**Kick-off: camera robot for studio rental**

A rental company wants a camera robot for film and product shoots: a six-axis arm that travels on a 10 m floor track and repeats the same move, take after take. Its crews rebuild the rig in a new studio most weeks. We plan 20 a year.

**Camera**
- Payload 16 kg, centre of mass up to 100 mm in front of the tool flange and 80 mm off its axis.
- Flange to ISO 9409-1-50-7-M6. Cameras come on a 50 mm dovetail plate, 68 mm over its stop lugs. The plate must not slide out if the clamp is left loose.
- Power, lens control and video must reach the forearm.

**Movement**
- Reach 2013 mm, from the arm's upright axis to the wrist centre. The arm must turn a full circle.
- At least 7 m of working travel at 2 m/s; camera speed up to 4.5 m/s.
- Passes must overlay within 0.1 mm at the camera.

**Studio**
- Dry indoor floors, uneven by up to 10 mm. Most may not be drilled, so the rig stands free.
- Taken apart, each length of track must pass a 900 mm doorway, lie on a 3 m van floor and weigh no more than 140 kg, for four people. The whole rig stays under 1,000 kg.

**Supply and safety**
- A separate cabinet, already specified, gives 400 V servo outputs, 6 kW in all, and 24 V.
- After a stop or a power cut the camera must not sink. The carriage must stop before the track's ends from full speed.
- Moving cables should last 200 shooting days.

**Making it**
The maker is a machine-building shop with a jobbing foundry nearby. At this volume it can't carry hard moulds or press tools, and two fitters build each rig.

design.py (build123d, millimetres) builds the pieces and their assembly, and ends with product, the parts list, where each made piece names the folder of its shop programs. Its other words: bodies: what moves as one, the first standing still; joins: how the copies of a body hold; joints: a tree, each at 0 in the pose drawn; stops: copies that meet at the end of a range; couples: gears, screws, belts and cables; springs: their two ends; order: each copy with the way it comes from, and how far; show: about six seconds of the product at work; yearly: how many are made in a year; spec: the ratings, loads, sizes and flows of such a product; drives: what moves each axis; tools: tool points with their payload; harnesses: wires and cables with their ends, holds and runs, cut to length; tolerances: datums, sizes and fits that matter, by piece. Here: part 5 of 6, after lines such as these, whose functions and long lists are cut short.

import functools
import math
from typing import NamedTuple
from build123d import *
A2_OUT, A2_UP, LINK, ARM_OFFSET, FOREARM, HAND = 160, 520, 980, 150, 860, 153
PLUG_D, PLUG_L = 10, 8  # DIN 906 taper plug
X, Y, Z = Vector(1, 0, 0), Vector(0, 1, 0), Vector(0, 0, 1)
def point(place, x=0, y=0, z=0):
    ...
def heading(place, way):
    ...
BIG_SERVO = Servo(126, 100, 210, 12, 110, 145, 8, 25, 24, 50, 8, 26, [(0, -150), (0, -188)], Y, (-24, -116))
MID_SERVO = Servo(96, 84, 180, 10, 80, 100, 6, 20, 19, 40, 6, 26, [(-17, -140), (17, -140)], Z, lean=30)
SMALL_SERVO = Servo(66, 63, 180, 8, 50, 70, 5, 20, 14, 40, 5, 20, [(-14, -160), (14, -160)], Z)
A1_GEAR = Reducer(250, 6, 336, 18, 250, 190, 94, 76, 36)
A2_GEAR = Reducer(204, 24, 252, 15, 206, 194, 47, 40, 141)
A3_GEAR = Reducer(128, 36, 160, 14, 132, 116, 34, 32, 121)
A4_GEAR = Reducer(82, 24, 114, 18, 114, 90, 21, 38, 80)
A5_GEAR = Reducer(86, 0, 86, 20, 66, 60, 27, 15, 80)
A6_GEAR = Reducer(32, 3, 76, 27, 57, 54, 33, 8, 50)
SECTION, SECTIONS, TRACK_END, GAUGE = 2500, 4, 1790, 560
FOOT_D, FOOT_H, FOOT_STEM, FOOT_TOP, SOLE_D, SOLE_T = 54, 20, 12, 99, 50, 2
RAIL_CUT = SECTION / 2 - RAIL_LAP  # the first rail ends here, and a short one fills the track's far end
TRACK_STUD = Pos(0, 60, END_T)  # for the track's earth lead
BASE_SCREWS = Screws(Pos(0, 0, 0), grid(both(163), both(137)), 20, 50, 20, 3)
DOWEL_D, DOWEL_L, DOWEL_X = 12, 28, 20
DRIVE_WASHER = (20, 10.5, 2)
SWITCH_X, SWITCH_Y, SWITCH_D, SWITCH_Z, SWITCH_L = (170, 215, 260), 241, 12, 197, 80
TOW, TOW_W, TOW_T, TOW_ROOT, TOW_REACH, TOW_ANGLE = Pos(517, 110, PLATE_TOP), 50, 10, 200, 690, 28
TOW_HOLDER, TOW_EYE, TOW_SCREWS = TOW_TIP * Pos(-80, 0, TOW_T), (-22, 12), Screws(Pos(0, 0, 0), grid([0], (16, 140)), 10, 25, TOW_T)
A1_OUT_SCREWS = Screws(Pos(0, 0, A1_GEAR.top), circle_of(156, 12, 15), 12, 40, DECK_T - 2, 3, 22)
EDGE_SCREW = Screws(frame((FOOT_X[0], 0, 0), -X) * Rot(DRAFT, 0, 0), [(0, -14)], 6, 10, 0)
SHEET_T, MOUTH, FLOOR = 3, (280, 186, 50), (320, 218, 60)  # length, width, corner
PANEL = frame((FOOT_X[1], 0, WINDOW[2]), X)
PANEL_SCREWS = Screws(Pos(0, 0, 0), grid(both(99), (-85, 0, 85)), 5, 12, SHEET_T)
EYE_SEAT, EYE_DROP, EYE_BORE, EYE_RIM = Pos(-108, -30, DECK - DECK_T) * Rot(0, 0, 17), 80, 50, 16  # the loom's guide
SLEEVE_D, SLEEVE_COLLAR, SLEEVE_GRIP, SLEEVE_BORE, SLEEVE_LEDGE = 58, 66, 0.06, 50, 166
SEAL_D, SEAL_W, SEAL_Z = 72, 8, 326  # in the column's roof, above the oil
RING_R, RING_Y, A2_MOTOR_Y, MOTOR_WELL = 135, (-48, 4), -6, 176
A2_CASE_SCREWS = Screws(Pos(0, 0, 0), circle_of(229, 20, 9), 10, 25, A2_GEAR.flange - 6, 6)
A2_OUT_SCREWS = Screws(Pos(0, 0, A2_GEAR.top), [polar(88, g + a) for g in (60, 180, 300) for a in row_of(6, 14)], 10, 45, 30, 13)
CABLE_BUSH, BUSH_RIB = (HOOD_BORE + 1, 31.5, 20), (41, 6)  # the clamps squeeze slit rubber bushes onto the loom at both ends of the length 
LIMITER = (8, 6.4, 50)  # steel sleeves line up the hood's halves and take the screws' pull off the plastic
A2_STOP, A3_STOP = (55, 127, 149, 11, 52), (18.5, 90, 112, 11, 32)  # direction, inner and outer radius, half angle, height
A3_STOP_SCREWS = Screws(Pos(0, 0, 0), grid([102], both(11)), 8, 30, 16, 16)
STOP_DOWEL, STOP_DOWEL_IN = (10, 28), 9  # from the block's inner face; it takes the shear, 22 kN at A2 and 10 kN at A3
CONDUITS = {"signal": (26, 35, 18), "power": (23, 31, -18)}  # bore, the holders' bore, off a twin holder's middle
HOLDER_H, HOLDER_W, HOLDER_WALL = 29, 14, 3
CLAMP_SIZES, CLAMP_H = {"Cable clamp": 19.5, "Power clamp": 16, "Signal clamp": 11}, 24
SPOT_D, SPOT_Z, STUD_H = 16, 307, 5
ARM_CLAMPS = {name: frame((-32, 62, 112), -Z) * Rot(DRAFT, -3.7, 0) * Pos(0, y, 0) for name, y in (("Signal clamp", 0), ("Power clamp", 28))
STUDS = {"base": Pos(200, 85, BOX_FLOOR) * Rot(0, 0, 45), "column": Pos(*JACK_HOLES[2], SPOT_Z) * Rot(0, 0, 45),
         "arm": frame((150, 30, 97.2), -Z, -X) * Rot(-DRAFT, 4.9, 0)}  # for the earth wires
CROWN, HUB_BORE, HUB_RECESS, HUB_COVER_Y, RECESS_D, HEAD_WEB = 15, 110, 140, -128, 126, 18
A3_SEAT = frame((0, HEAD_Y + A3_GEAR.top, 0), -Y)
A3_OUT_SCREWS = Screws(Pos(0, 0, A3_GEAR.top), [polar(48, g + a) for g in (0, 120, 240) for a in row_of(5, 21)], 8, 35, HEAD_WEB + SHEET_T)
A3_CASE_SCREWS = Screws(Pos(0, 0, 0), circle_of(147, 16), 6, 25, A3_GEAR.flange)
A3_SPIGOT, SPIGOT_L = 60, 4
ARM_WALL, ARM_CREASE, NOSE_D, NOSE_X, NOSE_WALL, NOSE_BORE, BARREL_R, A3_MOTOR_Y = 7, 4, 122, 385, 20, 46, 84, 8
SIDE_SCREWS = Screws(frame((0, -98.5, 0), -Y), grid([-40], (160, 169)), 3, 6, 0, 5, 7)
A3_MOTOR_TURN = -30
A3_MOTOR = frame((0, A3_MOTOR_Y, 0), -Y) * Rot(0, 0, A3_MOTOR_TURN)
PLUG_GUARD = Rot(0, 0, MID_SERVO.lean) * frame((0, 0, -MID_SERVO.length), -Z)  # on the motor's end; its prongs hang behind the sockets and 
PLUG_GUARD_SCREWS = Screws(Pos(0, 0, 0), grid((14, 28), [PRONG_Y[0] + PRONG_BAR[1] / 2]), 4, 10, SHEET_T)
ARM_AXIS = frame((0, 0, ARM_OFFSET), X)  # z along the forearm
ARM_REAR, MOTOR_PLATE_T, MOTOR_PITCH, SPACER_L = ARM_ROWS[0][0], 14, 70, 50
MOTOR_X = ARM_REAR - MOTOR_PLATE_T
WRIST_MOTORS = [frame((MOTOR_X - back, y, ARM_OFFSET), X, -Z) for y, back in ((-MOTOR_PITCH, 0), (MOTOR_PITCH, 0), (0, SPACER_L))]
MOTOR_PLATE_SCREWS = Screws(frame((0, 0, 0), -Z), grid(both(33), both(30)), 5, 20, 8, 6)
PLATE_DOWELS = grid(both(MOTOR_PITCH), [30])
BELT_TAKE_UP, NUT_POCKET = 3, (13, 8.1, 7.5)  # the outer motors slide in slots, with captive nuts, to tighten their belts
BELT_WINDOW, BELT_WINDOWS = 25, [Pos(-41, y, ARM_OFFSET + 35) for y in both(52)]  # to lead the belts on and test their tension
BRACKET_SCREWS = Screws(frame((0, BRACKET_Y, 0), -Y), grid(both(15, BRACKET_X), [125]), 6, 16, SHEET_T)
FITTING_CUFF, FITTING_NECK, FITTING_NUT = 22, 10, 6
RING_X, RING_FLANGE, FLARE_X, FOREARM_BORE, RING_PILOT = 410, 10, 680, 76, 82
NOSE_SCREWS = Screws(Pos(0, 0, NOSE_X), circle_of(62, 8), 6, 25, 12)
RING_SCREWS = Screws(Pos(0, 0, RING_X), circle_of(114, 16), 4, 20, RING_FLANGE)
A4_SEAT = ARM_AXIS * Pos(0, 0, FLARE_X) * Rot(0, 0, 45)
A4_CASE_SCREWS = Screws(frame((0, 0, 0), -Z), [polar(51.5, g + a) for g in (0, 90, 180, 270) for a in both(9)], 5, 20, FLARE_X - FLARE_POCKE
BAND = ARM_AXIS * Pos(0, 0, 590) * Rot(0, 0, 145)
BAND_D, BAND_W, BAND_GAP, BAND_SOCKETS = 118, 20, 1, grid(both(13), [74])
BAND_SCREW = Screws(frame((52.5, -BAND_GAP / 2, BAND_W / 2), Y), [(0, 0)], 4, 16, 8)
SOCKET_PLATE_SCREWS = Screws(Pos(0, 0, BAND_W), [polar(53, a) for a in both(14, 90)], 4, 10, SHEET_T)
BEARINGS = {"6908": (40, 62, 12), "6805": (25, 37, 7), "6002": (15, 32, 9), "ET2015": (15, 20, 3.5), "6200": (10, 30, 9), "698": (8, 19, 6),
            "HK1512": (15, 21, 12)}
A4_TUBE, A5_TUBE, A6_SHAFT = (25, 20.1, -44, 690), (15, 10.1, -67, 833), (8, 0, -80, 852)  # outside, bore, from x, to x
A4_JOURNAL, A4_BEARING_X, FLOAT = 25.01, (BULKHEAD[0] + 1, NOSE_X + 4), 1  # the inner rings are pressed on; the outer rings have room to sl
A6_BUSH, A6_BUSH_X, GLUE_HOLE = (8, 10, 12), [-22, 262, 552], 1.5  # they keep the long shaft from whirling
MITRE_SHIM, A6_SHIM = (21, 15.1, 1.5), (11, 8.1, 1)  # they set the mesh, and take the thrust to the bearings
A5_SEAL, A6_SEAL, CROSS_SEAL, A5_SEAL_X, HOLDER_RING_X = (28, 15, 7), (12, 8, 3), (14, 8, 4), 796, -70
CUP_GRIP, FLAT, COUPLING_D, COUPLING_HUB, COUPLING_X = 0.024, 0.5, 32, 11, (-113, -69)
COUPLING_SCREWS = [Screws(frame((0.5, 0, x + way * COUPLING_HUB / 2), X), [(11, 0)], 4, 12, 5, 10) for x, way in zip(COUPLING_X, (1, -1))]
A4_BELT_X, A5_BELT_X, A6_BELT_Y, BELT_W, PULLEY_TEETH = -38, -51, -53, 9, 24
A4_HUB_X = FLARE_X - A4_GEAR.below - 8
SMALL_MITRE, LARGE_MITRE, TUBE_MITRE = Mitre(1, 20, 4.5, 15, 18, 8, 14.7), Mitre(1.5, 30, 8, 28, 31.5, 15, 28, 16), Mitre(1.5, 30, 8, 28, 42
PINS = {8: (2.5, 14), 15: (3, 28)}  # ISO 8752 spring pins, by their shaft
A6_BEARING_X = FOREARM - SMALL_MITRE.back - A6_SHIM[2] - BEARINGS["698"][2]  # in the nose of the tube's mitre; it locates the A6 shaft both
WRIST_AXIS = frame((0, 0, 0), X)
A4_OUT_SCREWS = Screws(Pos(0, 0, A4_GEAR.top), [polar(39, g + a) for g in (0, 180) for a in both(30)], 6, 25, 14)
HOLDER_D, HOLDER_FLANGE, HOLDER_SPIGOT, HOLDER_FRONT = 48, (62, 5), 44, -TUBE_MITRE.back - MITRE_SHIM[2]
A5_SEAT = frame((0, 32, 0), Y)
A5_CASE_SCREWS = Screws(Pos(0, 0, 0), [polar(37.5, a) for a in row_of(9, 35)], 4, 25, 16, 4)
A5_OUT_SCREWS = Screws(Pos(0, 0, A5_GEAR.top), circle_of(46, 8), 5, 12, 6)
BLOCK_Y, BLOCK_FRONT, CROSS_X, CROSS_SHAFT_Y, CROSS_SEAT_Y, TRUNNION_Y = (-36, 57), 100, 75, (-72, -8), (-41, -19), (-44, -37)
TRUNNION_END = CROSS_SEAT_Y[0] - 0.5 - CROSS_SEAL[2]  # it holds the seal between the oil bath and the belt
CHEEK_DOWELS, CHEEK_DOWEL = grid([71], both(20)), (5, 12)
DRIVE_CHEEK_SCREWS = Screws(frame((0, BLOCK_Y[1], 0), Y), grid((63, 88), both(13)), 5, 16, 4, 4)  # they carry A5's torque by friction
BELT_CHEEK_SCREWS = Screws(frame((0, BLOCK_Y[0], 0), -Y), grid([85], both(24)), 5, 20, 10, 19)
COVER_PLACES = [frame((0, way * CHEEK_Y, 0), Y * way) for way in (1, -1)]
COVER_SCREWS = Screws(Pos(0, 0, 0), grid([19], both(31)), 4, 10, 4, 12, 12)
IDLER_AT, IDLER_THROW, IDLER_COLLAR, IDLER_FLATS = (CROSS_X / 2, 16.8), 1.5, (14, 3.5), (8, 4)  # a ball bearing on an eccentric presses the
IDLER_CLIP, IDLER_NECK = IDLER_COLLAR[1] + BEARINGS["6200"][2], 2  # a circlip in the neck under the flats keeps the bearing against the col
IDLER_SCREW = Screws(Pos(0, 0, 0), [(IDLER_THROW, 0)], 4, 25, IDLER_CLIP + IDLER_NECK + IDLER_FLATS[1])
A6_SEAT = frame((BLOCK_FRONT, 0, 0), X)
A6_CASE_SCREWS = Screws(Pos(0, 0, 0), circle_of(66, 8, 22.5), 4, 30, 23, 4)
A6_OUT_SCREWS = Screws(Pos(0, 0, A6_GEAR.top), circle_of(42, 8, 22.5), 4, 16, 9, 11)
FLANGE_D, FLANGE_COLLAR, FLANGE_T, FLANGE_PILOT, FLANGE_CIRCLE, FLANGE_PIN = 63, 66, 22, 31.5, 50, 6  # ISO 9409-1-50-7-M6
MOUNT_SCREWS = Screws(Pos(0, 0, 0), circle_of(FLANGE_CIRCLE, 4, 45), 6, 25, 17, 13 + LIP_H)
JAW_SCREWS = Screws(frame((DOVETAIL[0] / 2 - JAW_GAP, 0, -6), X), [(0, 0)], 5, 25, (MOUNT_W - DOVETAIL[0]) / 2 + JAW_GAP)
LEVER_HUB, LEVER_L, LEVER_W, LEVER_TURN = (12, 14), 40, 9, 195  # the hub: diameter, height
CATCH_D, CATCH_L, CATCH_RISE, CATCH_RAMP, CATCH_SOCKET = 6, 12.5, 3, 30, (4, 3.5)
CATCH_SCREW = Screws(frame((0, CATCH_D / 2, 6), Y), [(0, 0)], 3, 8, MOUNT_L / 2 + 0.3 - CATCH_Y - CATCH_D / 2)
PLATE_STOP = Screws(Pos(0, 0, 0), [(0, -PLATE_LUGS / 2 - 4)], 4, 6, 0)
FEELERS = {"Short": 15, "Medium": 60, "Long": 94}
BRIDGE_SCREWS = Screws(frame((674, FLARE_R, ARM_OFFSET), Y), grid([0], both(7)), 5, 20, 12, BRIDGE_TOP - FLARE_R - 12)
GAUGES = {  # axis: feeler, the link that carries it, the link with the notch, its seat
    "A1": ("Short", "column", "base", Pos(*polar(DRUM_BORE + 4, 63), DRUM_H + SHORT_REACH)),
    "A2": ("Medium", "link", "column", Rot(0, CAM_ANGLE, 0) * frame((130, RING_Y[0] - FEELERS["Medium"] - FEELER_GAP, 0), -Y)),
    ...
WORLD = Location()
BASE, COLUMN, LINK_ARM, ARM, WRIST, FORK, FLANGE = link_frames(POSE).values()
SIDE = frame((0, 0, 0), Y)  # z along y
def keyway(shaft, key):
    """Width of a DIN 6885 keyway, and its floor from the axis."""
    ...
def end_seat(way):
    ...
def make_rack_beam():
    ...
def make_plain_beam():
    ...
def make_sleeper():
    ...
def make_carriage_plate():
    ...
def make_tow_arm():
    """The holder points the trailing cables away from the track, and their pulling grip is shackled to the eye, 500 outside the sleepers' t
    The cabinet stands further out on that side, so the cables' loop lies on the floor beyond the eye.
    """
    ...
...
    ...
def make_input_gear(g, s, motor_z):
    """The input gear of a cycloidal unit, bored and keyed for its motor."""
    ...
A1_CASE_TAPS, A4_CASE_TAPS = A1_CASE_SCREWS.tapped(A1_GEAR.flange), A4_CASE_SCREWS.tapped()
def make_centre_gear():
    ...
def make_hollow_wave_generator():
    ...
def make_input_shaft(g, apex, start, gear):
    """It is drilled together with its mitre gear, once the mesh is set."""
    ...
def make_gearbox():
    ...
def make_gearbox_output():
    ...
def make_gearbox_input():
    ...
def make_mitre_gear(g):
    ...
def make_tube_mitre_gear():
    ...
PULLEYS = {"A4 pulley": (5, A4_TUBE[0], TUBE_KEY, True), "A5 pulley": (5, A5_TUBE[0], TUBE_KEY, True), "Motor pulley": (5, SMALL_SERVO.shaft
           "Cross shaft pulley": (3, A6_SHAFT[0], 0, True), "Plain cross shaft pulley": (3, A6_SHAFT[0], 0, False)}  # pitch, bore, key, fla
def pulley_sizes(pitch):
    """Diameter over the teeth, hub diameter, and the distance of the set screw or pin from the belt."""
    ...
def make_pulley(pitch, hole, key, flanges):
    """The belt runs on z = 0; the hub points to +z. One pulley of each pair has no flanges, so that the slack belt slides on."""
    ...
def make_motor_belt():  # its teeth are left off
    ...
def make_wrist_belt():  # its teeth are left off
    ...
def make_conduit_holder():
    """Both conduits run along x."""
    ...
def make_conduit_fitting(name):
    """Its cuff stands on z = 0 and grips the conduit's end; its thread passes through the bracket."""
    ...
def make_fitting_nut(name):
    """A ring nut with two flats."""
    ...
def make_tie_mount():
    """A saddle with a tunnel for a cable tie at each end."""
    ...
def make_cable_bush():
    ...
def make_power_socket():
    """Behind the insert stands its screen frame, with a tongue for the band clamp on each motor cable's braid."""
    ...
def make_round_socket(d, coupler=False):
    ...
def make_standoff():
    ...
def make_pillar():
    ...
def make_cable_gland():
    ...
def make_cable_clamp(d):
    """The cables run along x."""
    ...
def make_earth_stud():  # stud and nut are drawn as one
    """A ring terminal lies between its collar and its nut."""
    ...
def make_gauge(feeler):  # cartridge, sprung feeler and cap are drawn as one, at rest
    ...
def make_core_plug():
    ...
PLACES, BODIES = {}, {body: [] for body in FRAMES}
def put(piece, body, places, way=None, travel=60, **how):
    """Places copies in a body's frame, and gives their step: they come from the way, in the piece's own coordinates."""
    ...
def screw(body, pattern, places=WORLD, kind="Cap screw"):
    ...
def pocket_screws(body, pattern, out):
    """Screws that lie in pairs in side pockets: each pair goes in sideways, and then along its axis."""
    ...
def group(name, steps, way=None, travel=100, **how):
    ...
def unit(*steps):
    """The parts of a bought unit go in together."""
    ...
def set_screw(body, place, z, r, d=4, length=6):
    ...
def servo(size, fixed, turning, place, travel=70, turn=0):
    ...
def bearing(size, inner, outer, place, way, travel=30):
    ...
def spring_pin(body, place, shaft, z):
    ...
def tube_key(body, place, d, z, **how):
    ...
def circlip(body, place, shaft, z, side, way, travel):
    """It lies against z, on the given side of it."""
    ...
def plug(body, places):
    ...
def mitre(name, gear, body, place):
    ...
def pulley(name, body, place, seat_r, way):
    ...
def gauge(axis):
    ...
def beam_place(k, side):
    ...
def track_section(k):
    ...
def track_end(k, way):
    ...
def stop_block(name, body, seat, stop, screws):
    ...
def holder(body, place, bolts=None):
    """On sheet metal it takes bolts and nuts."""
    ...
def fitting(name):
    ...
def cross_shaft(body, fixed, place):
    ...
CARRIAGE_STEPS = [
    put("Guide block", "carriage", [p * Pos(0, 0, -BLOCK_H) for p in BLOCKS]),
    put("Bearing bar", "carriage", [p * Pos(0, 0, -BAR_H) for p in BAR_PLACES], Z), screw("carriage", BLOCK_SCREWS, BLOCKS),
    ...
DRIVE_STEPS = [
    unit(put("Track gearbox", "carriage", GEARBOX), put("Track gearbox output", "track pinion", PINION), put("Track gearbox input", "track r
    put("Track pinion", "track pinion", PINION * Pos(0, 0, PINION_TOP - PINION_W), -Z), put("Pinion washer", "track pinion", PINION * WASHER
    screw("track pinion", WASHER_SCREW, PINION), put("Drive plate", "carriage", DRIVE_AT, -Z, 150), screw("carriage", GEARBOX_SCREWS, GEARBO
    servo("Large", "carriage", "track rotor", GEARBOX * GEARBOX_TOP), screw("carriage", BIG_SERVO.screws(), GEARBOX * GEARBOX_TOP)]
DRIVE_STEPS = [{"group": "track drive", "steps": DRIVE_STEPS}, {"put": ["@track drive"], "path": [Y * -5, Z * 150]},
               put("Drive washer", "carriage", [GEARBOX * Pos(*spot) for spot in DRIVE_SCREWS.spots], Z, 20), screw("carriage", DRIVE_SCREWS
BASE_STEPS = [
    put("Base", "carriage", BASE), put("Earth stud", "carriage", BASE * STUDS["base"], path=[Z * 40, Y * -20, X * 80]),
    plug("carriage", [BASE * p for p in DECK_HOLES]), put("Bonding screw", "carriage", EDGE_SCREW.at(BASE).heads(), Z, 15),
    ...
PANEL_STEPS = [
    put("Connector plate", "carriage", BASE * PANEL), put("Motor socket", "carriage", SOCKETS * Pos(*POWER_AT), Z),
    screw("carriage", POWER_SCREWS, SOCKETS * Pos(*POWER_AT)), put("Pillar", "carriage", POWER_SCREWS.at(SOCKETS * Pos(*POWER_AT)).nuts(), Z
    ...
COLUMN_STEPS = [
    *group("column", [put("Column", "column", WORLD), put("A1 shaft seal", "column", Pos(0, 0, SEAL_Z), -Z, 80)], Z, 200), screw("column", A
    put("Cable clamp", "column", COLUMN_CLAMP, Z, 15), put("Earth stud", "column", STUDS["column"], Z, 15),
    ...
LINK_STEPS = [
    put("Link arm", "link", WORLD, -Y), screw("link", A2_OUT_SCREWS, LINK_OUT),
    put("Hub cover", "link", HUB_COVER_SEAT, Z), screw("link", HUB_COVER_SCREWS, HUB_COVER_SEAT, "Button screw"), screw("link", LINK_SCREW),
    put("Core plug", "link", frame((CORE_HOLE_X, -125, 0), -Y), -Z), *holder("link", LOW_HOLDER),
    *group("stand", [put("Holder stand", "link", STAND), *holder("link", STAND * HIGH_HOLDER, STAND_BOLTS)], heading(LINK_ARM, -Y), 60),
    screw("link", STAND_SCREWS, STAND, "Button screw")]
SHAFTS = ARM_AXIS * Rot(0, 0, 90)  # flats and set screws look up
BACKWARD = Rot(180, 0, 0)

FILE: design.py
ARM_STEPS = [
    put("Arm housing", "arm", WORLD), *(put(name, "arm", p, Z, 15) for name, p in ARM_CLAMPS.items()), put("Earth stud", "arm", STUDS["arm"], Z, 15),
    *group("A3 reducer", [unit(put("A3 reducer case", "arm", A3_SEAT), put("A3 reducer output", "link", ELBOW * A3_SEAT), put("A3 reducer input gear", "A3 rotor", A3_SEAT * Rot(0, 0, A3_MOTOR_TURN))),
                          put("A3 O-ring", "arm", A3_SEAT * Pos(0, 0, -4), -Z)], heading(ARM, -Y), 110),
    screw("arm", A3_CASE_SCREWS, A3_SEAT),
    unit(servo("Medium", "arm", "A3 rotor", A3_MOTOR), put("Medium servo socket", "arm", [A3_MOTOR * MID_SERVO.elbow(k) for k in (0, 1)])),
    screw("arm", MID_SERVO.screws(), A3_MOTOR),
    put("Plug guard", "arm", A3_MOTOR * PLUG_GUARD, Z), screw("arm", PLUG_GUARD_SCREWS, A3_MOTOR * PLUG_GUARD, "Button screw"),
    *stop_block("A3 stop block", "arm", A3_SEAT, A3_STOP, A3_STOP_SCREWS),
    put("Forearm ring", "arm", ARM_AXIS, Z), screw("arm", NOSE_SCREWS, ARM_AXIS),
    put("Forearm", "arm", FOREARM_PLACE, Z), *(screw("arm", RING_SCREWS._replace(spots=RING_SCREWS.spots[k:k + 4]), ARM_AXIS) for k in range(0, 16, 4)),
    screw("arm", SIDE_SCREWS),
    *group("bracket", [put("Elbow bracket", "arm", WORLD), *fitting("signal"), *fitting("power")], heading(ARM, -Y)),
    screw("arm", BRACKET_SCREWS)]

CENTRE = SHAFTS * Pos(0, 0, FOREARM) * BACKWARD
A4_IN_WRIST = WRIST_AXIS * Pos(0, 0, FLARE_X - FOREARM)
A5_INPUT, A6_INPUT = SIDE * Rot(0, 0, 180), Pos(CROSS_X, 0, 0) * WRIST_AXIS
HALF_TOOTH = Rot(0, 0, 180 / SMALL_MITRE.teeth)
CROSS_PULLEYS = [Pos(x, A6_BELT_Y, 0) * SIDE * HALF_TOOTH * BACKWARD for x in (0, CROSS_X)]
WRIST_STEPS = [
    put("Wrist body", "wrist", WORLD), *cross_shaft("wrist cross shaft", "wrist", SIDE * HALF_TOOTH),
    put("Cross shaft seal", "wrist", SIDE * Pos(0, 0, TRUNNION_END), -Z, 40), plug("wrist", [WRIST_PORT]),

    *group("wrist shafts", [
        put("A5 tube", "A5 tube", SHAFTS), *(put("A6 steady bush", "A5 tube", SHAFTS * Pos(0, 0, x), -Z, x + 100) for x in A6_BUSH_X[::-1]),
        put("A6 seal", "A5 tube", SHAFTS * Pos(0, 0, A5_TUBE[3] - A6_SEAL[2]), Z), bearing("ET2015", "A5 tube", "A4 tube", SHAFTS * Pos(0, 0, STEADY_X), -Z, 480),
        *group("pinion holder", [put("Pinion holder", "wrist", WRIST_AXIS), put("A5 seal", "wrist", WRIST_AXIS * Pos(0, 0, A5_SEAL_X - FOREARM), Z),
                                 put("Holder O-ring", "wrist", WRIST_AXIS * Pos(0, 0, HOLDER_RING_X), Z)], heading(ARM, X), 180),
        circlip("A5 tube", SHAFTS, A5_TUBE[0], A5_BEARING_X, -1, Z, 40), bearing("6002", "A5 tube", "wrist", SHAFTS * Pos(0, 0, A5_BEARING_X), Z, 50),
        put("Mitre shim", "A5 tube", SHAFTS * Pos(0, 0, FOREARM + HOLDER_FRONT), Z, 40), tube_key("A5 tube", SHAFTS, A5_TUBE[0], A5_KEYS[1]),
        put("Tube mitre gear", "A5 tube", CENTRE, -Z, 40),
        *group("inner shaft", [put("A6 shaft", "A6 shaft", SHAFTS), circlip("A6 shaft", SHAFTS, A6_SHAFT[0], A6_BEARING_X, -1, Z, 30),
                               bearing("698", "A6 shaft", "A5 tube", SHAFTS * Pos(0, 0, A6_BEARING_X), Z),
                               put("A6 shim", "A6 shaft", SHAFTS * Pos(0, 0, A6_BEARING_X + BEARINGS["698"][2]), Z, 30),
                               *mitre("Small mitre gear", SMALL_MITRE, "A6 shaft", CENTRE)], heading(ARM, X), 950)], heading(ARM, -X), 170),
    *group("A5 reducer", [unit(put("A5 reducer case", "wrist", A5_SEAT), put("A5 reducer output", "fork", A5_SEAT), put("A5 reducer input shaft", "A5 input", A5_SEAT * Rot(0, 0, 180))),
                          *mitre("Large mitre gear", LARGE_MITRE, "A5 input", A5_INPUT)], heading(WRIST, Y), lead=300, at=point(WRIST)),  # it turns into its spiral mesh
    screw("wrist", A5_CASE_SCREWS, A5_SEAT),
    *group("A4 reducer", [
        unit(put("A4 reducer case", "arm", A4_SEAT), put("A4 reducer output", "wrist", A4_IN_WRIST), put("A4 reducer wave generator", "A4 tube", SHAFTS * Pos(0, 0, FLARE_X))),
        *group("outer tube", [put("A4 tube", "A4 tube", SHAFTS), put("Needle bearing HK1512", "A4 tube", SHAFTS * Pos(0, 0, A4_TUBE[2]), -Z),
                              bearing("6805", "A4 tube", "arm", ARM_AXIS * Pos(0, 0, A4_BEARING_X[1]), Z, 320), tube_key("A4 tube", SHAFTS, A4_TUBE[0], A4_HUB_X)], heading(ARM, -X)),
        set_screw("A4 tube", SHAFTS, A4_HUB_X, A4_TUBE[0] / 2 - FLAT), put("A4 O-ring", "arm", A4_SEAT * Pos(0, 0, -4), -Z, 750)], heading(ARM, -X), 800),
    *pocket_screws("wrist", A4_OUT_SCREWS.at(A4_IN_WRIST), [heading(WRIST, way) for way in (Y, -Y)]),
    put("Drive cheek", "fork", WORLD, Y), screw("fork", A5_OUT_SCREWS, A5_SEAT),
    *group("hand", [
        put("Hand block", "fork", WORLD), *cross_shaft("fork cross shaft", "fork", Pos(CROSS_X, 0, 0) * SIDE * HALF_TOOTH),
        *(put("Cheek dowel", "fork", [SIDE * Pos(x, z, y - CHEEK_DOWEL[1] / 2) for x, z in CHEEK_DOWELS], Z * way) for y, way in zip(BLOCK_Y, (-1, 1))),
        *group("A6 reducer", [unit(put("A6 reducer case", "fork", A6_SEAT), put("A6 reducer output", "flange", FLANGE_OUT), put("A6 reducer input shaft", "A6 input", A6_SEAT)),
                              *mitre("Small mitre gear", SMALL_MITRE, "A6 input", A6_INPUT)], heading(FORK, X)),
        screw("fork", A6_CASE_SCREWS, A6_SEAT), put("Gauge post", "fork", POST, Z), plug("fork", [BLOCK_PORT])], heading(FORK, -Y), 140),
    screw("fork", DRIVE_CHEEK_SCREWS), bearing("6805", "wrist", "fork", SIDE * Pos(0, 0, TRUNNION_Y[0]), -Z, 50),
    put("Belt cheek", "fork", WORLD, -Y), screw("fork", BELT_CHEEK_SCREWS),
    put("Cross shaft pulley", "wrist cross shaft", CROSS_PULLEYS[0], Z, 40), spring_pin("wrist cross shaft", CROSS_PULLEYS[0], A6_SHAFT[0], pulley_sizes(3)[2]),
    put("Plain cross shaft pulley", "fork cross shaft", CROSS_PULLEYS[1], Z, 40), spring_pin("fork cross shaft", CROSS_PULLEYS[1], A6_SHAFT[0], pulley_sizes(3)[2]),
    put("Wrist belt", "fork", Pos(0, A6_BELT_Y, 0) * SIDE, in_place="wound"),  # without its idler it is 3 slack
    *group("idler", [put("Idler eccentric", "fork", IDLER), bearing("6200", "fork", "idler", IDLER * Pos(0, 0, IDLER_COLLAR[1]), Z),
                     circlip("fork", IDLER, BEARINGS["6200"][0], IDLER_CLIP, 1, Z, 20)], heading(FORK, -Y), 40),
    screw("fork", IDLER_SCREW, IDLER), gauge("A5"),
    *(step for name, p in zip(("Drive cover", "Wrist cover"), COVER_PLACES) for step in (put(name, "fork", p, Z), screw("fork", COVER_SCREWS, p))),
    put("Tool flange", "flange", WORLD, Z), screw("flange", A6_OUT_SCREWS, FLANGE_OUT)]

KEY_TOP = keyway(SMALL_SERVO.shaft, SMALL_SERVO.key)[1] - 0.3
REAR_STEPS = [
    *pocket_screws("arm", A4_CASE_SCREWS.at(A4_SEAT), [heading(ARM * A4_SEAT, way) for way in (X, -Y, -X, Y)]),
    bearing("6805", "A4 tube", "arm", ARM_AXIS * Pos(0, 0, A4_BEARING_X[0]), -Z, 90),
    tube_key("A4 tube", SHAFTS, A4_TUBE[0], A4_HUBS[0], path=[heading(ARM, Z * -3), heading(ARM, X * -60)]),
    *pulley("A4 pulley", "A4 tube", SHAFTS * Pos(0, 0, A4_BELT_X), A4_TUBE[0] / 2 - FLAT, -Z), tube_key("A5 tube", SHAFTS, A5_TUBE[0], A5_KEYS[0]),
    *pulley("A5 pulley", "A5 tube", SHAFTS * Pos(0, 0, A5_BELT_X) * BACKWARD, A5_TUBE[0] / 2 - FLAT, Z),
    *(screw("arm", pattern) for pattern in TOP_SCREWS), put("Coupling", "A6 shaft", SHAFTS, -Z), screw("A6 shaft", COUPLING_SCREWS[1], SHAFTS),
    *(put("Motor belt", "arm", ARM_AXIS * Pos(0, 0, x) * Rot(0, 0, turn), in_place="wound") for x, turn in ((A4_BELT_X, 180), (A5_BELT_X, 0))),  # hooked over its pulley
    put("Plate dowel", "arm", [ARM_AXIS * Pos(x, y, ARM_REAR - CHEEK_DOWEL[1] / 2) for x, y in PLATE_DOWELS], -Z),
    *group("motor plate", [put("Motor plate", "arm", ARM_AXIS * Pos(0, 0, MOTOR_X)),
                           put("Nut M5", "arm", [ARM_AXIS * p * Pos(0, 0, ARM_REAR - NUT_POCKET[2]) for p in MOTOR_NUTS], Z, 15)], heading(ARM, -X), 80),
    screw("arm", MOTOR_PLATE_SCREWS, ARM_AXIS * Pos(0, 0, ARM_REAR))]
for axis, place, belt_x in (("A4", WRIST_MOTORS[0], A4_BELT_X), ("A5", WRIST_MOTORS[1], A5_BELT_X)):
    wheel = place * Pos(0, 0, belt_x - MOTOR_X) * BACKWARD
    REAR_STEPS += [*group(f"{axis} motor", [servo("Small", "arm", f"{axis} rotor", place), *pulley("Motor pulley", f"{axis} rotor", wheel, KEY_TOP, -Z)], heading(ARM, -X)),
                   screw("arm", SMALL_SERVO.screws(), place)]
REAR_STEPS += [put("Motor spacer", "arm", WRIST_MOTORS[2], -Z), servo("Small", "arm", "A6 shaft", WRIST_MOTORS[2], turn=180),
               screw("arm", SMALL_SERVO.screws()._replace(length=70), WRIST_MOTORS[2]), screw("A6 shaft", COUPLING_SCREWS[0], SHAFTS),
               plug("arm", [WRIST_MOTORS[2] * SPACER_WINDOW]), put("Blanking plug", "arm", BELT_WINDOWS, Z, 20)]

BAND_PLUGS = [BAND * Pos(x, y, BAND_W + SHEET_T) for x, y in BAND_SOCKETS]
LAST_STEPS = [
    *group("socket band", [put("Band half", "arm", BAND), put("Socket plate", "arm", BAND * Pos(0, 0, BAND_W), Z), screw("arm", SOCKET_PLATE_SCREWS, BAND),
                           put("Camera coupler", "arm", BAND_PLUGS, Z), put("Camera socket nut", "arm", [p * Pos(0, 0, -SHEET_T - 4) for p in BAND_PLUGS], -Z)], heading(ARM * BAND, Y)),
    put("Band half", "arm", BAND * Rot(0, 0, 180), Y), screw("arm", BAND_SCREW, BAND), screw("arm", BAND_SCREW, BAND * Rot(0, 0, 180)),
    put("Gauge bridge", "arm", WORLD, Y), screw("arm", BRIDGE_SCREWS), *(gauge(axis) for axis in GAUGES if axis != "A5"),
    put("Tow arm", "carriage", TOW, Z), screw("carriage", TOW_SCREWS, TOW), *holder("carriage", TOW * TOW_HOLDER),
    put("Earth stud", "track", beam_place(SECTIONS - 1, 1) * end_seat(-1) * TRACK_STUD, Z, 15),
    put("Flange dowel", "flange", Pos(FLANGE_CIRCLE / 2, 0, -6), Z), put("Camera spacer", "flange", WORLD, Z), put("Camera mount", "flange", WORLD, Z),
    screw("flange", MOUNT_SCREWS), screw("flange", PLATE_STOP, Pos(0, 0, MOUNT_Z[1])),
    put("Catch spring", "flange", CATCH * Pos(0, 0, -CATCH_RISE), Z, 20), put("Safety catch", "catch", CATCH, Z, 20), screw("catch", CATCH_SCREW, CATCH),
    put("Dovetail wedge", "flange", Pos(0, 0, MOUNT_Z[1]), X),
    put("Clamp lever", "flange", Pos(0, 0, MOUNT_Z[1]) * JAW_SCREWS.heads()[0] * Rot(0, 0, -LEVER_TURN), Z, JAW_SCREWS.length + 2)]

ORDER = [*(step for k in range(SECTIONS) for step in track_section(k)), *group("carriage", CARRIAGE_STEPS, X, 2100), *DRIVE_STEPS,
         *track_end(0, 1), *track_end(SECTIONS - 1, -1),
         *group("base", BASE_STEPS, Z), screw("carriage", BASE_SCREWS, BASE), *COLUMN_STEPS, *LINK_STEPS,
         *group("arm", ARM_STEPS, heading(ARM, Y)), put("Elbow ring", "link", ELBOW * A3_SEAT * Pos(0, 0, A3_GEAR.top + HEAD_WEB), Z), screw("link", A3_OUT_SCREWS, ELBOW * A3_SEAT),
         *group("wrist", WRIST_STEPS, heading(ARM, X), 800), *REAR_STEPS, *LAST_STEPS,
         *group("connector plate", PANEL_STEPS, X, PILLAR_L), screw("carriage", PANEL_SCREWS, BASE * PANEL, "Button screw")]


# ================================================================ wiring
RESOLVER_PLUGS = {"J2": ("A1", "A2", "A3"), "J3": ("A4", "A5", "A6"), "J4": ("E1",)}  # E1 is the track
SWITCH_NAMES = ("LIMIT_A", "LIMIT_B", "HOME")  # homing runs toward +x, where HOME meets the flag 45 before the first limit
DATA_NETS, HOME_NETS = ("VIN", "GND", "TX+", "TX-", "RX+", "RX-"), ("+24V", "GND", "HOME")
EARTHED = ("base", "plate", "column", "arm")  # in the order of their studs


def resolver_nets(axis):
    """The last pin takes the cable's screen."""
    return f"EXC_{axis}", "GND", f"SIN_{axis}", f"SINR_{axis}", f"COS_{axis}", f"COSR_{axis}", "GND"


def placed(copy):
    piece, number = copy.rsplit("-", 1)
    return PLACES[piece][int(number) - 1]


def end(copy, by, at, out, **more):
    return {"on": copy, "by": by, "at": point(placed(copy), *at), "out": heading(placed(copy), out), **more}


def board_end(ref):
    return {"board": "Resolver board-1", "ref": ref, "after": "Resolver board-1", "fitted_in_place": ref in ("J4", "J5")}


def hold(copy, at, along=X):
    return {"by": copy, "at": point(placed(copy), *at), "along": heading(placed(copy), along)}


def fork(place, at, along):
    return {"at": point(place, *at), "along": heading(place, Vector(along).normalized())}


def way(place, *points):
    return [point(place, *p) for p in points]


def tied(*via):
    return {"via": list(via), "cover": "ties"}


def tails(starts, **lengths):
    return [[start, length, f"{axis} {plug}"] for axis in lengths for start, plug, length in zip(starts, ("motor", "resolver"), lengths[axis])]


# axis: its motor, the power plug, the cores' section and the amps that they carry
MOTORS = {"E1": ("Large servo-1", BIG_SERVO, "M23", 1.5, 7), "A1": ("Large servo-2", BIG_SERVO, "M23", 1.5, 7), "A2": ("Large servo-3", BIG_SERVO, "M23", 1.5, 7),
          "A3": ("Medium servo-1", MID_SERVO, "M23", 0.75, 3.5), **{f"A{k + 3}": (f"Small servo-{k}", SMALL_SERVO, "M17", 0.5, 1.4) for k in (1, 2, 3)}}
ARM_MOTORS = list(MOTORS)[1:]


def motor_end(axis, k):
    copy, s, plug, *_ = MOTORS[axis]
    copy, mouth = (f"Medium servo socket-{k + 1}", s.out * s.socket) if s.lean else (copy, s.mouth(k))
    return end(copy, f"{plug} {(6, 12)[k]}", mouth, s.out, keyed=f"coded insert and label {axis}", fitted_in_place=axis in ("E1", "A3"))


def power_cable(axis):
    """The motor's insert is the usual 5 + PE, with the leading earth contact, which is bonded to the shell, in the third place.

    The braid is clamped all round in that shell, and so is listed with that contact; its other end is banded to the motor socket's screen frame.
    """
    *_, section, amps = MOTORS[axis]
    n = list(MOTORS).index(axis)
    cores = [("U", 1, "black", amps), ("V", 2, "brown", amps), ("W", 6, "grey", amps), ("BRAKE+", 4, "white 0.5 mm2", 0.8), ("BRAKE-", 5, "blue 0.5 mm2", 0.8)]
    return {"kind": f"4x{section}+2x0.5 screened robot cable 600 V", "from": "power", "to": f"{axis} motor",
            "cores": [*([f"{axis}_{net}", str(6 * n + pin), str(pin), colour, load] for net, pin, colour, load in cores),
                      ["PE", f"PE{n + 1}", "3", "green-yellow", 0], ["PE", f"SCREEN{n + 1}", "3", "screen", 0]]}


def resolver_cable(axis):
    """The screen's drain wire is grounded at the board only: in the motor's plug it ends on an insulated pin."""
    ref, axes = next(header for header in RESOLVER_PLUGS.items() if axis in header[1])
    nets = resolver_nets(axis)
    cores = zip(nets, ("white", "brown", "green", "yellow", "grey", "pink", "screen"), strict=True)
    return {"kind": "6x0.14 screened robot cable, twisted pairs", "from": ref, "to": f"{axis} resolver",
            "cores": [[net, str(len(nets) * axes.index(axis) + k + 1), str(k + 1), colour, 0.03 * (colour != "screen")] for k, (net, colour) in enumerate(cores)]}


def switch_cable(name, start, nets, first=1):
    cores = zip(nets, ("brown", "blue", "black"))
    return {"kind": "3x0.14 cable", "from": start, "to": name, "cores": [[net, str(first + k), str(k + 1), colour, 0.02] for k, (net, colour) in enumerate(cores)]}


def conduit(name, lengths, loop, arch):
    """From the shelf round the shoulder, up the link and over the elbow. Each loop leaves one of its holders along the joint's axis, and so twists more than it bends.

    Over the whole of A2 and A3 its middle line keeps a radius of 70 or more, where the thickest cable needs 69, and it twists 200 degrees a metre each way at most, where that cable bears 210.
    """
    size, _, z = CONDUITS[name]
    return {"via": [f"{name} shelf", lengths[0], *way(COLUMN, *loop), f"{name} low",
                    lengths[1], *way(LINK_ARM, (400, -234, z - 10), (570, -241, z - 12), (690, -238, z - 5)), f"{name} high",
                    lengths[2], *way(ARM, *arch), f"{name} elbow"], "cover": f"conduit {size}"}


ARM_HARNESS = {
    "name": "Motors, resolvers and camera lines", "after": "Dovetail wedge-1",
    "ends": {"power": end("Motor socket-1", "lead", (0, 0, -10), -Z), "J2": board_end("J2"), "J3": board_end("J3"),
             **{f"{axis} motor": motor_end(axis, 0) for axis in MOTORS}, **{f"{axis} resolver": motor_end(axis, 1) for axis in ARM_MOTORS},
             **{f"{body} earth": end(f"Earth stud-{k + 1}", "ring M6", (0, 0, STUD_H), -X, after=f"Earth stud-{k + 1}") for k, body in enumerate(EARTHED)},
             **{f"camera in {k}": end(f"Camera socket-{k}", "lead", (0, 0, -14), -Z) for k in (1, 2)},
             **{f"camera out {k}": end(f"Camera coupler-{k}", "M12 8", (0, 0, -14), -Z, keyed=f"{code}-coded") for k, code in ((1, "A"), (2, "X"))}},
    "holds": {"base fork": fork(BASE * TRUNK_SEAT, (28, TRUNK_Y, 0), X), "board fork": fork(BASE, (52, 108, 80), Y), "gland": hold("Cable gland-1", (0, 0, 8), Z),
              **{name: hold(f"Cable bush-{k + 1}", (0, 0, CABLE_BUSH[2] / 2), Z) for k, name in enumerate(("post", "hood"))},
              "column clamp": hold("Cable clamp-1", (0, 0, CLAMP_H)), "column fork": fork(COLUMN, (15, 225, 450), Z),
              **{f"{name} {place}": hold(f"Twin conduit holder-{k + 1}", (0, y, HOLDER_H), along)
                 for name, (*_, y) in CONDUITS.items() for k, (place, along) in enumerate((("shelf", -X), ("low", X), ("high", X)))},
              **{f"{name} elbow": hold(f"{name.capitalize()} conduit fitting-1", (0, 0, FITTING_CUFF / 2), -Z) for name in CONDUITS},
              **{f"{name} clamp": hold(f"{name.capitalize()} clamp-1", (0, 0, CLAMP_H)) for name in CONDUITS}},
    # All that leaves the connector plate for the inside has slack enough to draw the plate 100 out.
    "runs": [["power", 76, "base fork"], ["camera in 1", 86, "base fork"], ["camera in 2", 86, "base fork"], ["base fork", 28, "post"],
             ["base fork", 170, "base earth"], ["power", 80, "plate earth"],
             tied("base fork", 310, *way(BASE, (188, 30, 44), (165, 82, 38), (115, 122, 48), (70, 140, 70)), "board fork"), ["board fork", 69, "J2"], ["board fork", 83, "J3"],
             ["power", 182, *way(BASE, (190, 20, 90), (190, 33, 158)), "gland", 300, (420, 35, 535), "E1 motor"],
             # A1 twists the loom where it rises along the axis, and winds and unwinds the coil below. Its cables lie loose and greased in a braid, and only the two clamps grip them.
             {"via": ["post", 1070, *way(BASE, (45, -30, 68), (-45, -100, 64), point(EYE_SEAT, z=-EYE_DROP), (-100, 55, 82), (-50, 92, 88), (0, 58, 98), (2, 12, 132), (0, 0, 180)),
                      *way(COLUMN, (0, 0, 330), (-30, -15, 390), (-80, -39, 398)), "hood"], "cover": "braid"},
             tied("hood", 365, *way(COLUMN, (-225, -45, 340), (-205, 55, 338)), "column clamp", 180, *way(COLUMN, (0, 195, 370)), "column fork"),
             ["hood", 195, *way(COLUMN, (-200, -60, 330)), "column earth"], ["power elbow", 145, *way(ARM, (205, 0, 72)), "arm earth"],
             *tails(["column fork"] * 2, A1=(185, 220), A2=(220, 195)),
             tied("hood", 380, *way(COLUMN, (-170, -130, 335), (-110, -180, 338), (20, -195, 352)), "signal shelf"),
             tied("hood", 420, *way(COLUMN, (-170, -120, 340), (-105, -152, 348), (55, -180, 360)), "power shelf"),
             # The motors' cables have a conduit to themselves; the resolvers' share the other with the camera lines.
             conduit("signal", (695, 638, 775), [(95, -370, 380), (230, -365, 515), (160, -310, 490)], [(160, -390, -20), (290, -375, 65), (345, -180, 35)]),
             conduit("power", (700, 631, 670), [(130, -370, 385), (270, -365, 520), (195, -305, 505)], [(150, -340, -30), (260, -330, 45), (305, -190, 20)]),
             *(["signal elbow", length, *way(ARM, (240, 25, 62), (290, 70, 50), (420, 0, 55)), f"camera out {k}"] for k, length in ((1, 460), (2, 465))),
             ["power elbow", 255, *way(ARM, (180, 10, 48), (140, 15, -5)), "A3 motor"], ["signal elbow", 280, *way(ARM, (195, 30, 50), (140, 15, 10)), "A3 resolver"],
             tied("power elbow", 325, *way(ARM, (170, 10, 64), (80, 34, 78)), "power clamp"), tied("signal elbow", 365, *way(ARM, (200, 45, 72), (80, 62, 80)), "signal clamp"),
             *tails(["power clamp", "signal clamp"], A4=(190, 190), A5=(135, 140), A6=(195, 195))],
    "wires": [["PE", f"power.PE{len(MOTORS) + k + 1}", f"{body} earth.1", "2.5 mm2 green-yellow flex 600 V"] for k, body in enumerate(EARTHED)],
    "cables": [*map(power_cable, MOTORS), *map(resolver_cable, ARM_MOTORS),
               {"kind": "8x0.34 screened robot cable", "from": "camera in 1", "to": "camera out 1", "amps": 2},
               {"kind": "8x0.14 screened robot cable, twisted pairs", "from": "camera in 2", "to": "camera out 2", "amps": 0.1}]}
TRACK_HARNESS = {
    "name": "Track resolver and switches", "after": "Dovetail wedge-1",
    "ends": {"J4": board_end("J4"), "J5": board_end("J5"), "E1 resolver": motor_end("E1", 1),
             "limits": end("Limit socket-1", "solder", (0, 0, -14), -Z, pitch=1.5),
             **{name: end(f"Track switch-{k + 1}", "lead", (0, 0, SWITCH_L), Z) for k, name in enumerate(SWITCH_NAMES)}},
    "holds": {"board fork": fork(BASE, (140, 48, 138), (1, 0.5, 0.1)), "gland": hold("Cable gland-2", (0, 0, 8), Z), "switch fork": fork(WORLD, (295, 135, 400), (-1, 1, -0.2))},
    "runs": [*([ref, length, *way(BASE, (35, 40, 95), (50, 75, 135)), "board fork"] for ref, length in (("J4", 235), ("J5", 230))),
             ["limits", 165, "board fork"], ["board fork", 115, "gland", 280, (430, 65, 545), "E1 resolver"],
             ["gland", 215, (335, 80, 460), "switch fork"],
             *(["switch fork", length, (x + 15, 220, 350), name] for x, name, length in zip(SWITCH_X, SWITCH_NAMES, (240, 210, 190)))],
    "cables": [resolver_cable("E1"), switch_cable("HOME", "J5", HOME_NETS),
               *(switch_cable(name, "limits", (f"{name}_24V", f"{name}_0V", name), 3 * k + 1) for k, name in enumerate(SWITCH_NAMES[:2]))]}
DATA_HARNESS = {
    "name": "Data", "after": "Dovetail wedge-1", "ends": {"J1": board_end("J1"), "data": end("Data socket-1", "lead", (0, 0, -14), -Z)},
    "runs": [["J1", 315, *way(BASE, (62, 5, 105), (90, -65, 132), (150, -88, 118)), "data"]],
    "cables": [{"kind": "6x0.25 screened cable, twisted pairs", "from": "J1", "to": "data",
                "cores": [[net, str(k + 1), str(k + 1), colour, 0.4] for k, (net, colour) in enumerate(zip(DATA_NETS, ("red", "black", "white", "blue", "green", "yellow")))]}]}
HARNESSES = [ARM_HARNESS, TRACK_HARNESS, DATA_HARNESS]


def copies(piece, shape):
    return [place * shape for place in PLACES[piece]]


if __name__ == "__main__":
    assembly = Compound(children=[
        *copies("Guide block", make_guide_block()),  # Guide block
        *copies("Bearing bar", make_bearing_bar()),  # Bearing bar
        *copies("Carriage plate", make_carriage_plate()),  # Carriage plate
        *copies("Grease nipple", make_grease_nipple()),  # Grease nipple
        *copies("Tow arm", make_tow_arm()),  # Tow arm
        *copies("Pinion guard", make_pinion_guard()),  # Pinion guard
        *copies("Riser", make_riser()),  # Riser
        *copies("Base dowel", make_dowel(DOWEL_D, DOWEL_L)),  # Base dowel
        *copies("Switch nut", make_nut(SWITCH_D, 18, 6)),  # Switch nut
        *copies("Track switch", make_switch()),  # Track switch
        *copies("Track gearbox", make_gearbox()),  # Track gearbox
        *copies("Track gearbox output", make_gearbox_output()),  # Track gearbox output
        *copies("Track gearbox input", make_gearbox_input()),  # Track gearbox input
        *copies("Track pinion", make_track_pinion()),  # Track pinion
        *copies("Pinion washer", make_pinion_washer()),  # Pinion washer
        *copies("Drive plate", make_drive_plate()),  # Drive plate
        *copies("Large servo", make_servo(BIG_SERVO)),  # Large servo
        *copies("Large servo rotor", make_rotor(BIG_SERVO)),  # Large servo rotor
        *copies("Drive washer", make_ring(*DRIVE_WASHER)),  # Drive washer
        *copies("Base", make_base()),  # Base

        *copies("Earth stud", make_earth_stud()),  # Earth stud
        *copies("Bonding screw", make_button_screw(EDGE_SCREW.d, EDGE_SCREW.length)),  # Bonding screw
        *copies("Taper plug", make_set_screw(PLUG_D, PLUG_L)),  # Taper plug
        *copies("A1 shaft seal", make_ring(SEAL_D, SLEEVE_D, SEAL_W)),  # A1 shaft seal
        *copies("A1 reducer case", make_gear_case(A1_GEAR, A1_CASE_TAPS)),  # A1 reducer case
        *copies("A1 reducer carrier", make_gear_output(A1_GEAR, A1_OUT_SCREWS, hollow=True)),  # A1 reducer carrier
        *copies("A1 reducer centre gear", make_centre_gear()),  # A1 reducer centre gear
        *copies("A1 wheel", make_a1_wheel()),  # A1 wheel
        *copies("Trailing stop", make_trailing_stop()),  # Trailing stop
        *copies("Stop guide", make_stop_guide()),  # Stop guide
        *copies("Base floor", make_base_floor()),  # Base floor
        *copies("Standoff", make_standoff()),  # Standoff
        *copies("Resolver board", make_resolver_board()),  # Resolver board
        *copies("Trunk post", make_trunk_post()),  # Trunk post
        *copies("Trunk cap", make_trunk_cap()),  # Trunk cap
        *copies("Loom guide", make_loom_guide()),  # Loom guide
        *copies("Board cover", make_board_cover()),  # Board cover
        *copies("Lock nut M5", make_nut(5, 8, 6.2)),  # Lock nut M5
        *copies("Cable bush", make_cable_bush()),  # Cable bush
        *copies("Connector plate", make_connector_plate()),  # Connector plate
        *copies("Motor socket", make_power_socket()),  # Motor socket
        *copies("Pillar", make_pillar()),  # Pillar
        *copies("Cable gland", make_cable_gland()),  # Cable gland
        *copies("Data socket", make_round_socket(20)),  # Data socket
        *copies("Panel nut", make_nut(20, 24, 4)),  # Panel nut
        *copies("Camera socket", make_round_socket(12)),  # Camera socket
        *copies("Camera socket nut", make_nut(12, 16, 4)),  # Camera socket nut
        *copies("Limit socket", make_round_socket(12)),  # Limit socket
        *copies("Serrated nut M8", make_nut(8, 13, 6.5)),  # Serrated nut M8
        *copies("Column", make_column()),  # Column
        *copies("Rim plate", make_rim_plate()),  # Rim plate
        *copies("Cable sleeve", make_cable_sleeve()),  # Cable sleeve
        *copies("Sleeve O-ring", make_o_ring(SLEEVE_COLLAR)),  # Sleeve O-ring
        *copies("Cable clamp", make_cable_clamp(CLAMP_SIZES["Cable clamp"])),  # Cable clamp
        *copies("Power clamp", make_cable_clamp(CLAMP_SIZES["Power clamp"])),  # Power clamp
        *copies("Signal clamp", make_cable_clamp(CLAMP_SIZES["Signal clamp"])),  # Signal clamp
        *copies("A1 pinion", make_a1_pinion()),  # A1 pinion
        *copies("Circlip 40", make_circlip(40)),  # Circlip 40
        *copies("Bearing 6908 inner ring", make_bearing_ring("6908", outer=False)),  # Bearing 6908 inner ring
        *copies("Bearing 6908 outer ring", make_bearing_ring("6908", outer=True)),  # Bearing 6908 outer ring
        *copies("Conduit shelf", make_conduit_shelf()),  # Conduit shelf
        *copies("Twin conduit holder", make_conduit_holder()),  # Twin conduit holder
        *copies("Holder stand", make_holder_stand()),  # Holder stand
        *copies("Tie mount", make_tie_mount()),  # Tie mount
        *copies("Cable hood", make_cable_hood()),  # Cable hood
        *copies("Hood saddle", make_hood_saddle()),  # Hood saddle
        *copies("Hood sleeve", make_ring(*LIMITER)),  # Hood sleeve
        *copies("A2 reducer case", make_gear_case(A2_GEAR, A2_CASE_SCREWS.clear())),  # A2 reducer case
        *copies("A2 reducer output", make_gear_output(A2_GEAR, A2_OUT_SCREWS, spigot=HUB_BORE)),  # A2 reducer output
        *copies("A2 reducer input gear", make_input_gear(A2_GEAR, BIG_SERVO, RING_Y[0] - A2_MOTOR_Y)),  # A2 reducer input gear
        *copies("A2 O-ring", make_o_ring(A2_GEAR.pilot)),  # A2 O-ring
        *copies("A2 stop block", make_a2_stop_block()),  # A2 stop block
        *copies("Buffer pad", make_buffer_pad()),  # Buffer pad
        *copies("Stop dowel", make_dowel(*STOP_DOWEL)),  # Stop dowel
        *copies("Link arm", make_link_arm()),  # Link arm
        *copies("Hub cover", make_hub_cover()),  # Hub cover
        *copies("Core plug", make_core_plug()),  # Core plug
        *copies("Arm housing", make_arm_housing()),  # Arm housing
        *copies("A3 reducer case", make_gear_case(A3_GEAR, A3_CASE_SCREWS.clear())),  # A3 reducer case
        *copies("A3 reducer output", make_gear_output(A3_GEAR, A3_OUT_SCREWS, spigot=A3_SPIGOT)),  # A3 reducer output
        *copies("A3 reducer input gear", make_input_gear(A3_GEAR, MID_SERVO, point(A3_SEAT).Y - A3_MOTOR_Y)),  # A3 reducer input gear
        *copies("A3 O-ring", make_o_ring(A3_GEAR.pilot)),  # A3 O-ring
        *copies("Medium servo", make_servo(MID_SERVO, PLUG_GUARD_TAPS)),  # Medium servo
        *copies("Medium servo socket", make_angled_socket(MID_SERVO)),  # Medium servo socket
        *copies("Plug guard", make_plug_guard()),  # Plug guard
        *copies("Medium servo rotor", make_rotor(MID_SERVO)),  # Medium servo rotor
        *copies("A3 stop block", make_a3_stop_block()),  # A3 stop block
        *copies("Forearm", make_forearm()),  # Forearm
        *copies("Forearm ring", make_forearm_ring()),  # Forearm ring
        *copies("Bearing 6805 inner ring", make_bearing_ring("6805", outer=False)),  # Bearing 6805 inner ring
        *copies("Bearing 6805 outer ring", make_bearing_ring("6805", outer=True)),  # Bearing 6805 outer ring
        *copies("Elbow bracket", make_elbow_bracket()),  # Elbow bracket
        *copies("Signal conduit fitting", make_conduit_fitting("signal")),  # Signal conduit fitting
        *copies("Signal conduit fitting nut", make_fitting_nut("signal")),  # Signal conduit fitting nut
        *copies("Power conduit fitting", make_conduit_fitting("power")),  # Power conduit fitting
        *copies("Power conduit fitting nut", make_fitting_nut("power")),  # Power conduit fitting nut
        *copies("Wrist body", make_wrist_body()),  # Wrist body
        *copies("Cross shaft", make_cross_shaft()),  # Cross shaft
        *copies("Bearing 688 inner ring", make_bearing_ring("688", outer=False)),  # Bearing 688 inner ring
        *copies("Bearing 688 outer ring", make_bearing_ring("688", outer=True)),  # Bearing 688 outer ring
        *copies("Small mitre gear", make_mitre_gear(SMALL_MITRE)),  # Small mitre gear
        *copies("Spring pin 2.5x14", make_spring_pin(*PINS[8])),  # Spring pin 2.5x14
        *copies("A6 seal", make_ring(*A6_SEAL)),  # A6 seal
        *copies("Cross shaft seal", make_ring(*CROSS_SEAL)),  # Cross shaft seal
        *copies("A5 tube", make_a5_tube()),  # A5 tube
        *copies("A6 steady bush", make_bush(*A6_BUSH)),  # A6 steady bush
        *copies("A6 shaft", make_a6_shaft()),  # A6 shaft
        *copies("Bearing 698 inner ring", make_bearing_ring("698", outer=False)),  # Bearing 698 inner ring
        *copies("Bearing 698 outer ring", make_bearing_ring("698", outer=True)),  # Bearing 698 outer ring
        *copies("Circlip 8", make_circlip(8)),  # Circlip 8
        *copies("A6 shim", make_ring(*A6_SHIM)),  # A6 shim
        *copies("Pinion holder", make_pinion_holder()),  # Pinion holder
        *copies("A5 seal", make_ring(*A5_SEAL)),  # A5 seal
        *copies("Holder O-ring", make_o_ring(HOLDER_D)),  # Holder O-ring
        *copies("Circlip 15", make_circlip(15)),  # Circlip 15
        *copies("Bearing 6002 inner ring", make_bearing_ring("6002", outer=False)),  # Bearing 6002 inner ring
        *copies("Bearing 6002 outer ring", make_bearing_ring("6002", outer=True)),  # Bearing 6002 outer ring
        *copies("Mitre shim", make_ring(*MITRE_SHIM)),  # Mitre shim
        *copies("Tube key", make_tube_key()),  # Tube key
        *copies("Tube mitre gear", make_tube_mitre_gear()),  # Tube mitre gear
        *copies("Large mitre gear", make_mitre_gear(LARGE_MITRE)),  # Large mitre gear
        *copies("Spring pin 3x28", make_spring_pin(*PINS[15])),  # Spring pin 3x28
        *copies("A5 reducer case", make_gear_case(A5_GEAR, A5_CASE_SCREWS.clear())),  # A5 reducer case
        *copies("A5 reducer output", make_gear_output(A5_GEAR, A5_OUT_SCREWS)),  # A5 reducer output
        *copies("A5 reducer input shaft", make_input_shaft(A5_GEAR, point(A5_SEAT).Y, 20, LARGE_MITRE)),  # A5 reducer input shaft
        *copies("A4 reducer case", make_gear_case(A4_GEAR, A4_CASE_TAPS)),  # A4 reducer case
        *copies("A4 reducer output", make_gear_output(A4_GEAR, A4_OUT_SCREWS, hollow=True, recess=HOLDER_SPIGOT)),  # A4 reducer output
        *copies("A4 reducer wave generator", make_hollow_wave_generator()),  # A4 reducer wave generator
        *copies("A4 tube", make_a4_tube()),  # A4 tube
        *copies("Bearing ET2015 inner ring", make_bearing_ring("ET2015", outer=False)),  # Bearing ET2015 inner ring
        *copies("Bearing ET2015 outer ring", make_bearing_ring("ET2015", outer=True)),  # Bearing ET2015 outer ring
        *copies("Needle bearing HK1512", make_needle_bearing("HK1512")),  # Needle bearing HK1512
        *copies("A4 O-ring", make_o_ring(A4_GEAR.pilot)),  # A4 O-ring
        *copies("Drive cheek", make_drive_cheek()),  # Drive cheek
        *copies("Hand block", make_hand_block()),  # Hand block
        *copies("Cheek dowel", make_dowel(*CHEEK_DOWEL)),  # Cheek dowel
        *copies("A6 reducer case", make_gear_case(A6_GEAR, A6_CASE_SCREWS.clear())),  # A6 reducer case
        *copies("A6 reducer output", make_gear_output(A6_GEAR, A6_OUT_SCREWS)),  # A6 reducer output
        *copies("A6 reducer input shaft", make_input_shaft(A6_GEAR, BLOCK_FRONT - CROSS_X, 8, SMALL_MITRE)),  # A6 reducer input shaft
        *copies("Belt cheek", make_belt_cheek()),  # Belt cheek
        *copies("Cross shaft pulley", make_pulley(*PULLEYS["Cross shaft pulley"])),  # Cross shaft pulley
        *copies("Plain cross shaft pulley", make_pulley(*PULLEYS["Plain cross shaft pulley"])),  # Plain cross shaft pulley
        *copies("Wrist belt", make_wrist_belt()),  # Wrist belt
        *copies("Idler eccentric", make_idler_eccentric()),  # Idler eccentric
        *copies("Bearing 6200 inner ring", make_bearing_ring("6200", outer=False)),  # Bearing 6200 inner ring
        *copies("Bearing 6200 outer ring", make_bearing_ring("6200", outer=True)),  # Bearing 6200 outer ring
        *copies("Circlip 10", make_circlip(10)),  # Circlip 10
        *copies("Drive cover", make_drive_cover()),  # Drive cover
        *copies("Wrist cover", make_wrist_cover()),  # Wrist cover
        *copies("Tool flange", make_tool_flange()),  # Tool flange
        *copies("A4 pulley", make_pulley(*PULLEYS["A4 pulley"])),  # A4 pulley
        *copies("A5 pulley", make_pulley(*PULLEYS["A5 pulley"])),  # A5 pulley
        *copies("Coupling", make_coupling()),  # Coupling
        *copies("Motor belt", make_motor_belt()),  # Motor belt
        *copies("Blanking plug", make_blanking_plug()),  # Blanking plug
        *copies("Plate dowel", make_dowel(*CHEEK_DOWEL)),  # Plate dowel
        *copies("Motor plate", make_motor_plate()),  # Motor plate
        *copies("Nut M5", make_nut(5, 8, 4.7)),  # Nut M5
        *copies("Small servo", make_servo(SMALL_SERVO)),  # Small servo
        *copies("Small servo rotor", make_rotor(SMALL_SERVO)),  # Small servo rotor
        *copies("Motor pulley", make_pulley(*PULLEYS["Motor pulley"])),  # Motor pulley
        *copies("Motor spacer", make_motor_spacer()),  # Motor spacer
        *copies("Band half", make_band_half()),  # Band half
        *copies("Socket plate", make_socket_plate()),  # Socket plate
        *copies("Camera coupler", make_round_socket(12, coupler=True)),  # Camera coupler
        *copies("Short zero gauge", make_gauge(FEELERS["Short"])),  # Short zero gauge
        *copies("Medium zero gauge", make_gauge(FEELERS["Medium"])),  # Medium zero gauge
        *copies("Long zero gauge", make_gauge(FEELERS["Long"])),  # Long zero gauge
        *copies("Gauge bridge", make_gauge_bridge()),  # Gauge bridge
        *copies("Gauge post", make_gauge_post()),  # Gauge post
        *copies("Flange dowel", make_dowel(FLANGE_PIN, 20)),  # Flange dowel
        *copies("Camera spacer", make_camera_spacer()),  # Camera spacer
        *copies("Camera mount", make_camera_mount()),  # Camera mount
        *copies("Catch spring", make_catch_spring()),  # Catch spring
        *copies("Safety catch", make_safety_catch()),  # Safety catch
        *copies("Dovetail wedge", make_dovetail_wedge()),  # Dovetail wedge
        *copies("Clamp lever", make_clamp_lever()),  # Clamp lever
        *copies("Sleeper", make_sleeper()),  # Sleeper
        *copies("Foot lock nut", make_nut(FOOT_STEM, 18, 6)),  # Foot lock nut
        *copies("Swivel foot", make_foot()),  # Swivel foot
        *copies("Foot sole", make_ring(SOLE_D, 0, SOLE_T)),  # Foot sole
        *copies("Rack beam", make_rack_beam()),  # Rack beam
        *copies("Plain beam", make_plain_beam()),  # Plain beam
        *copies("Guide rail", make_rail()),  # Guide rail
        *copies("First guide rail", make_rail(end=RAIL_CUT)),  # First guide rail
        *copies("Short guide rail", make_rail(start=RAIL_CUT)),  # Short guide rail
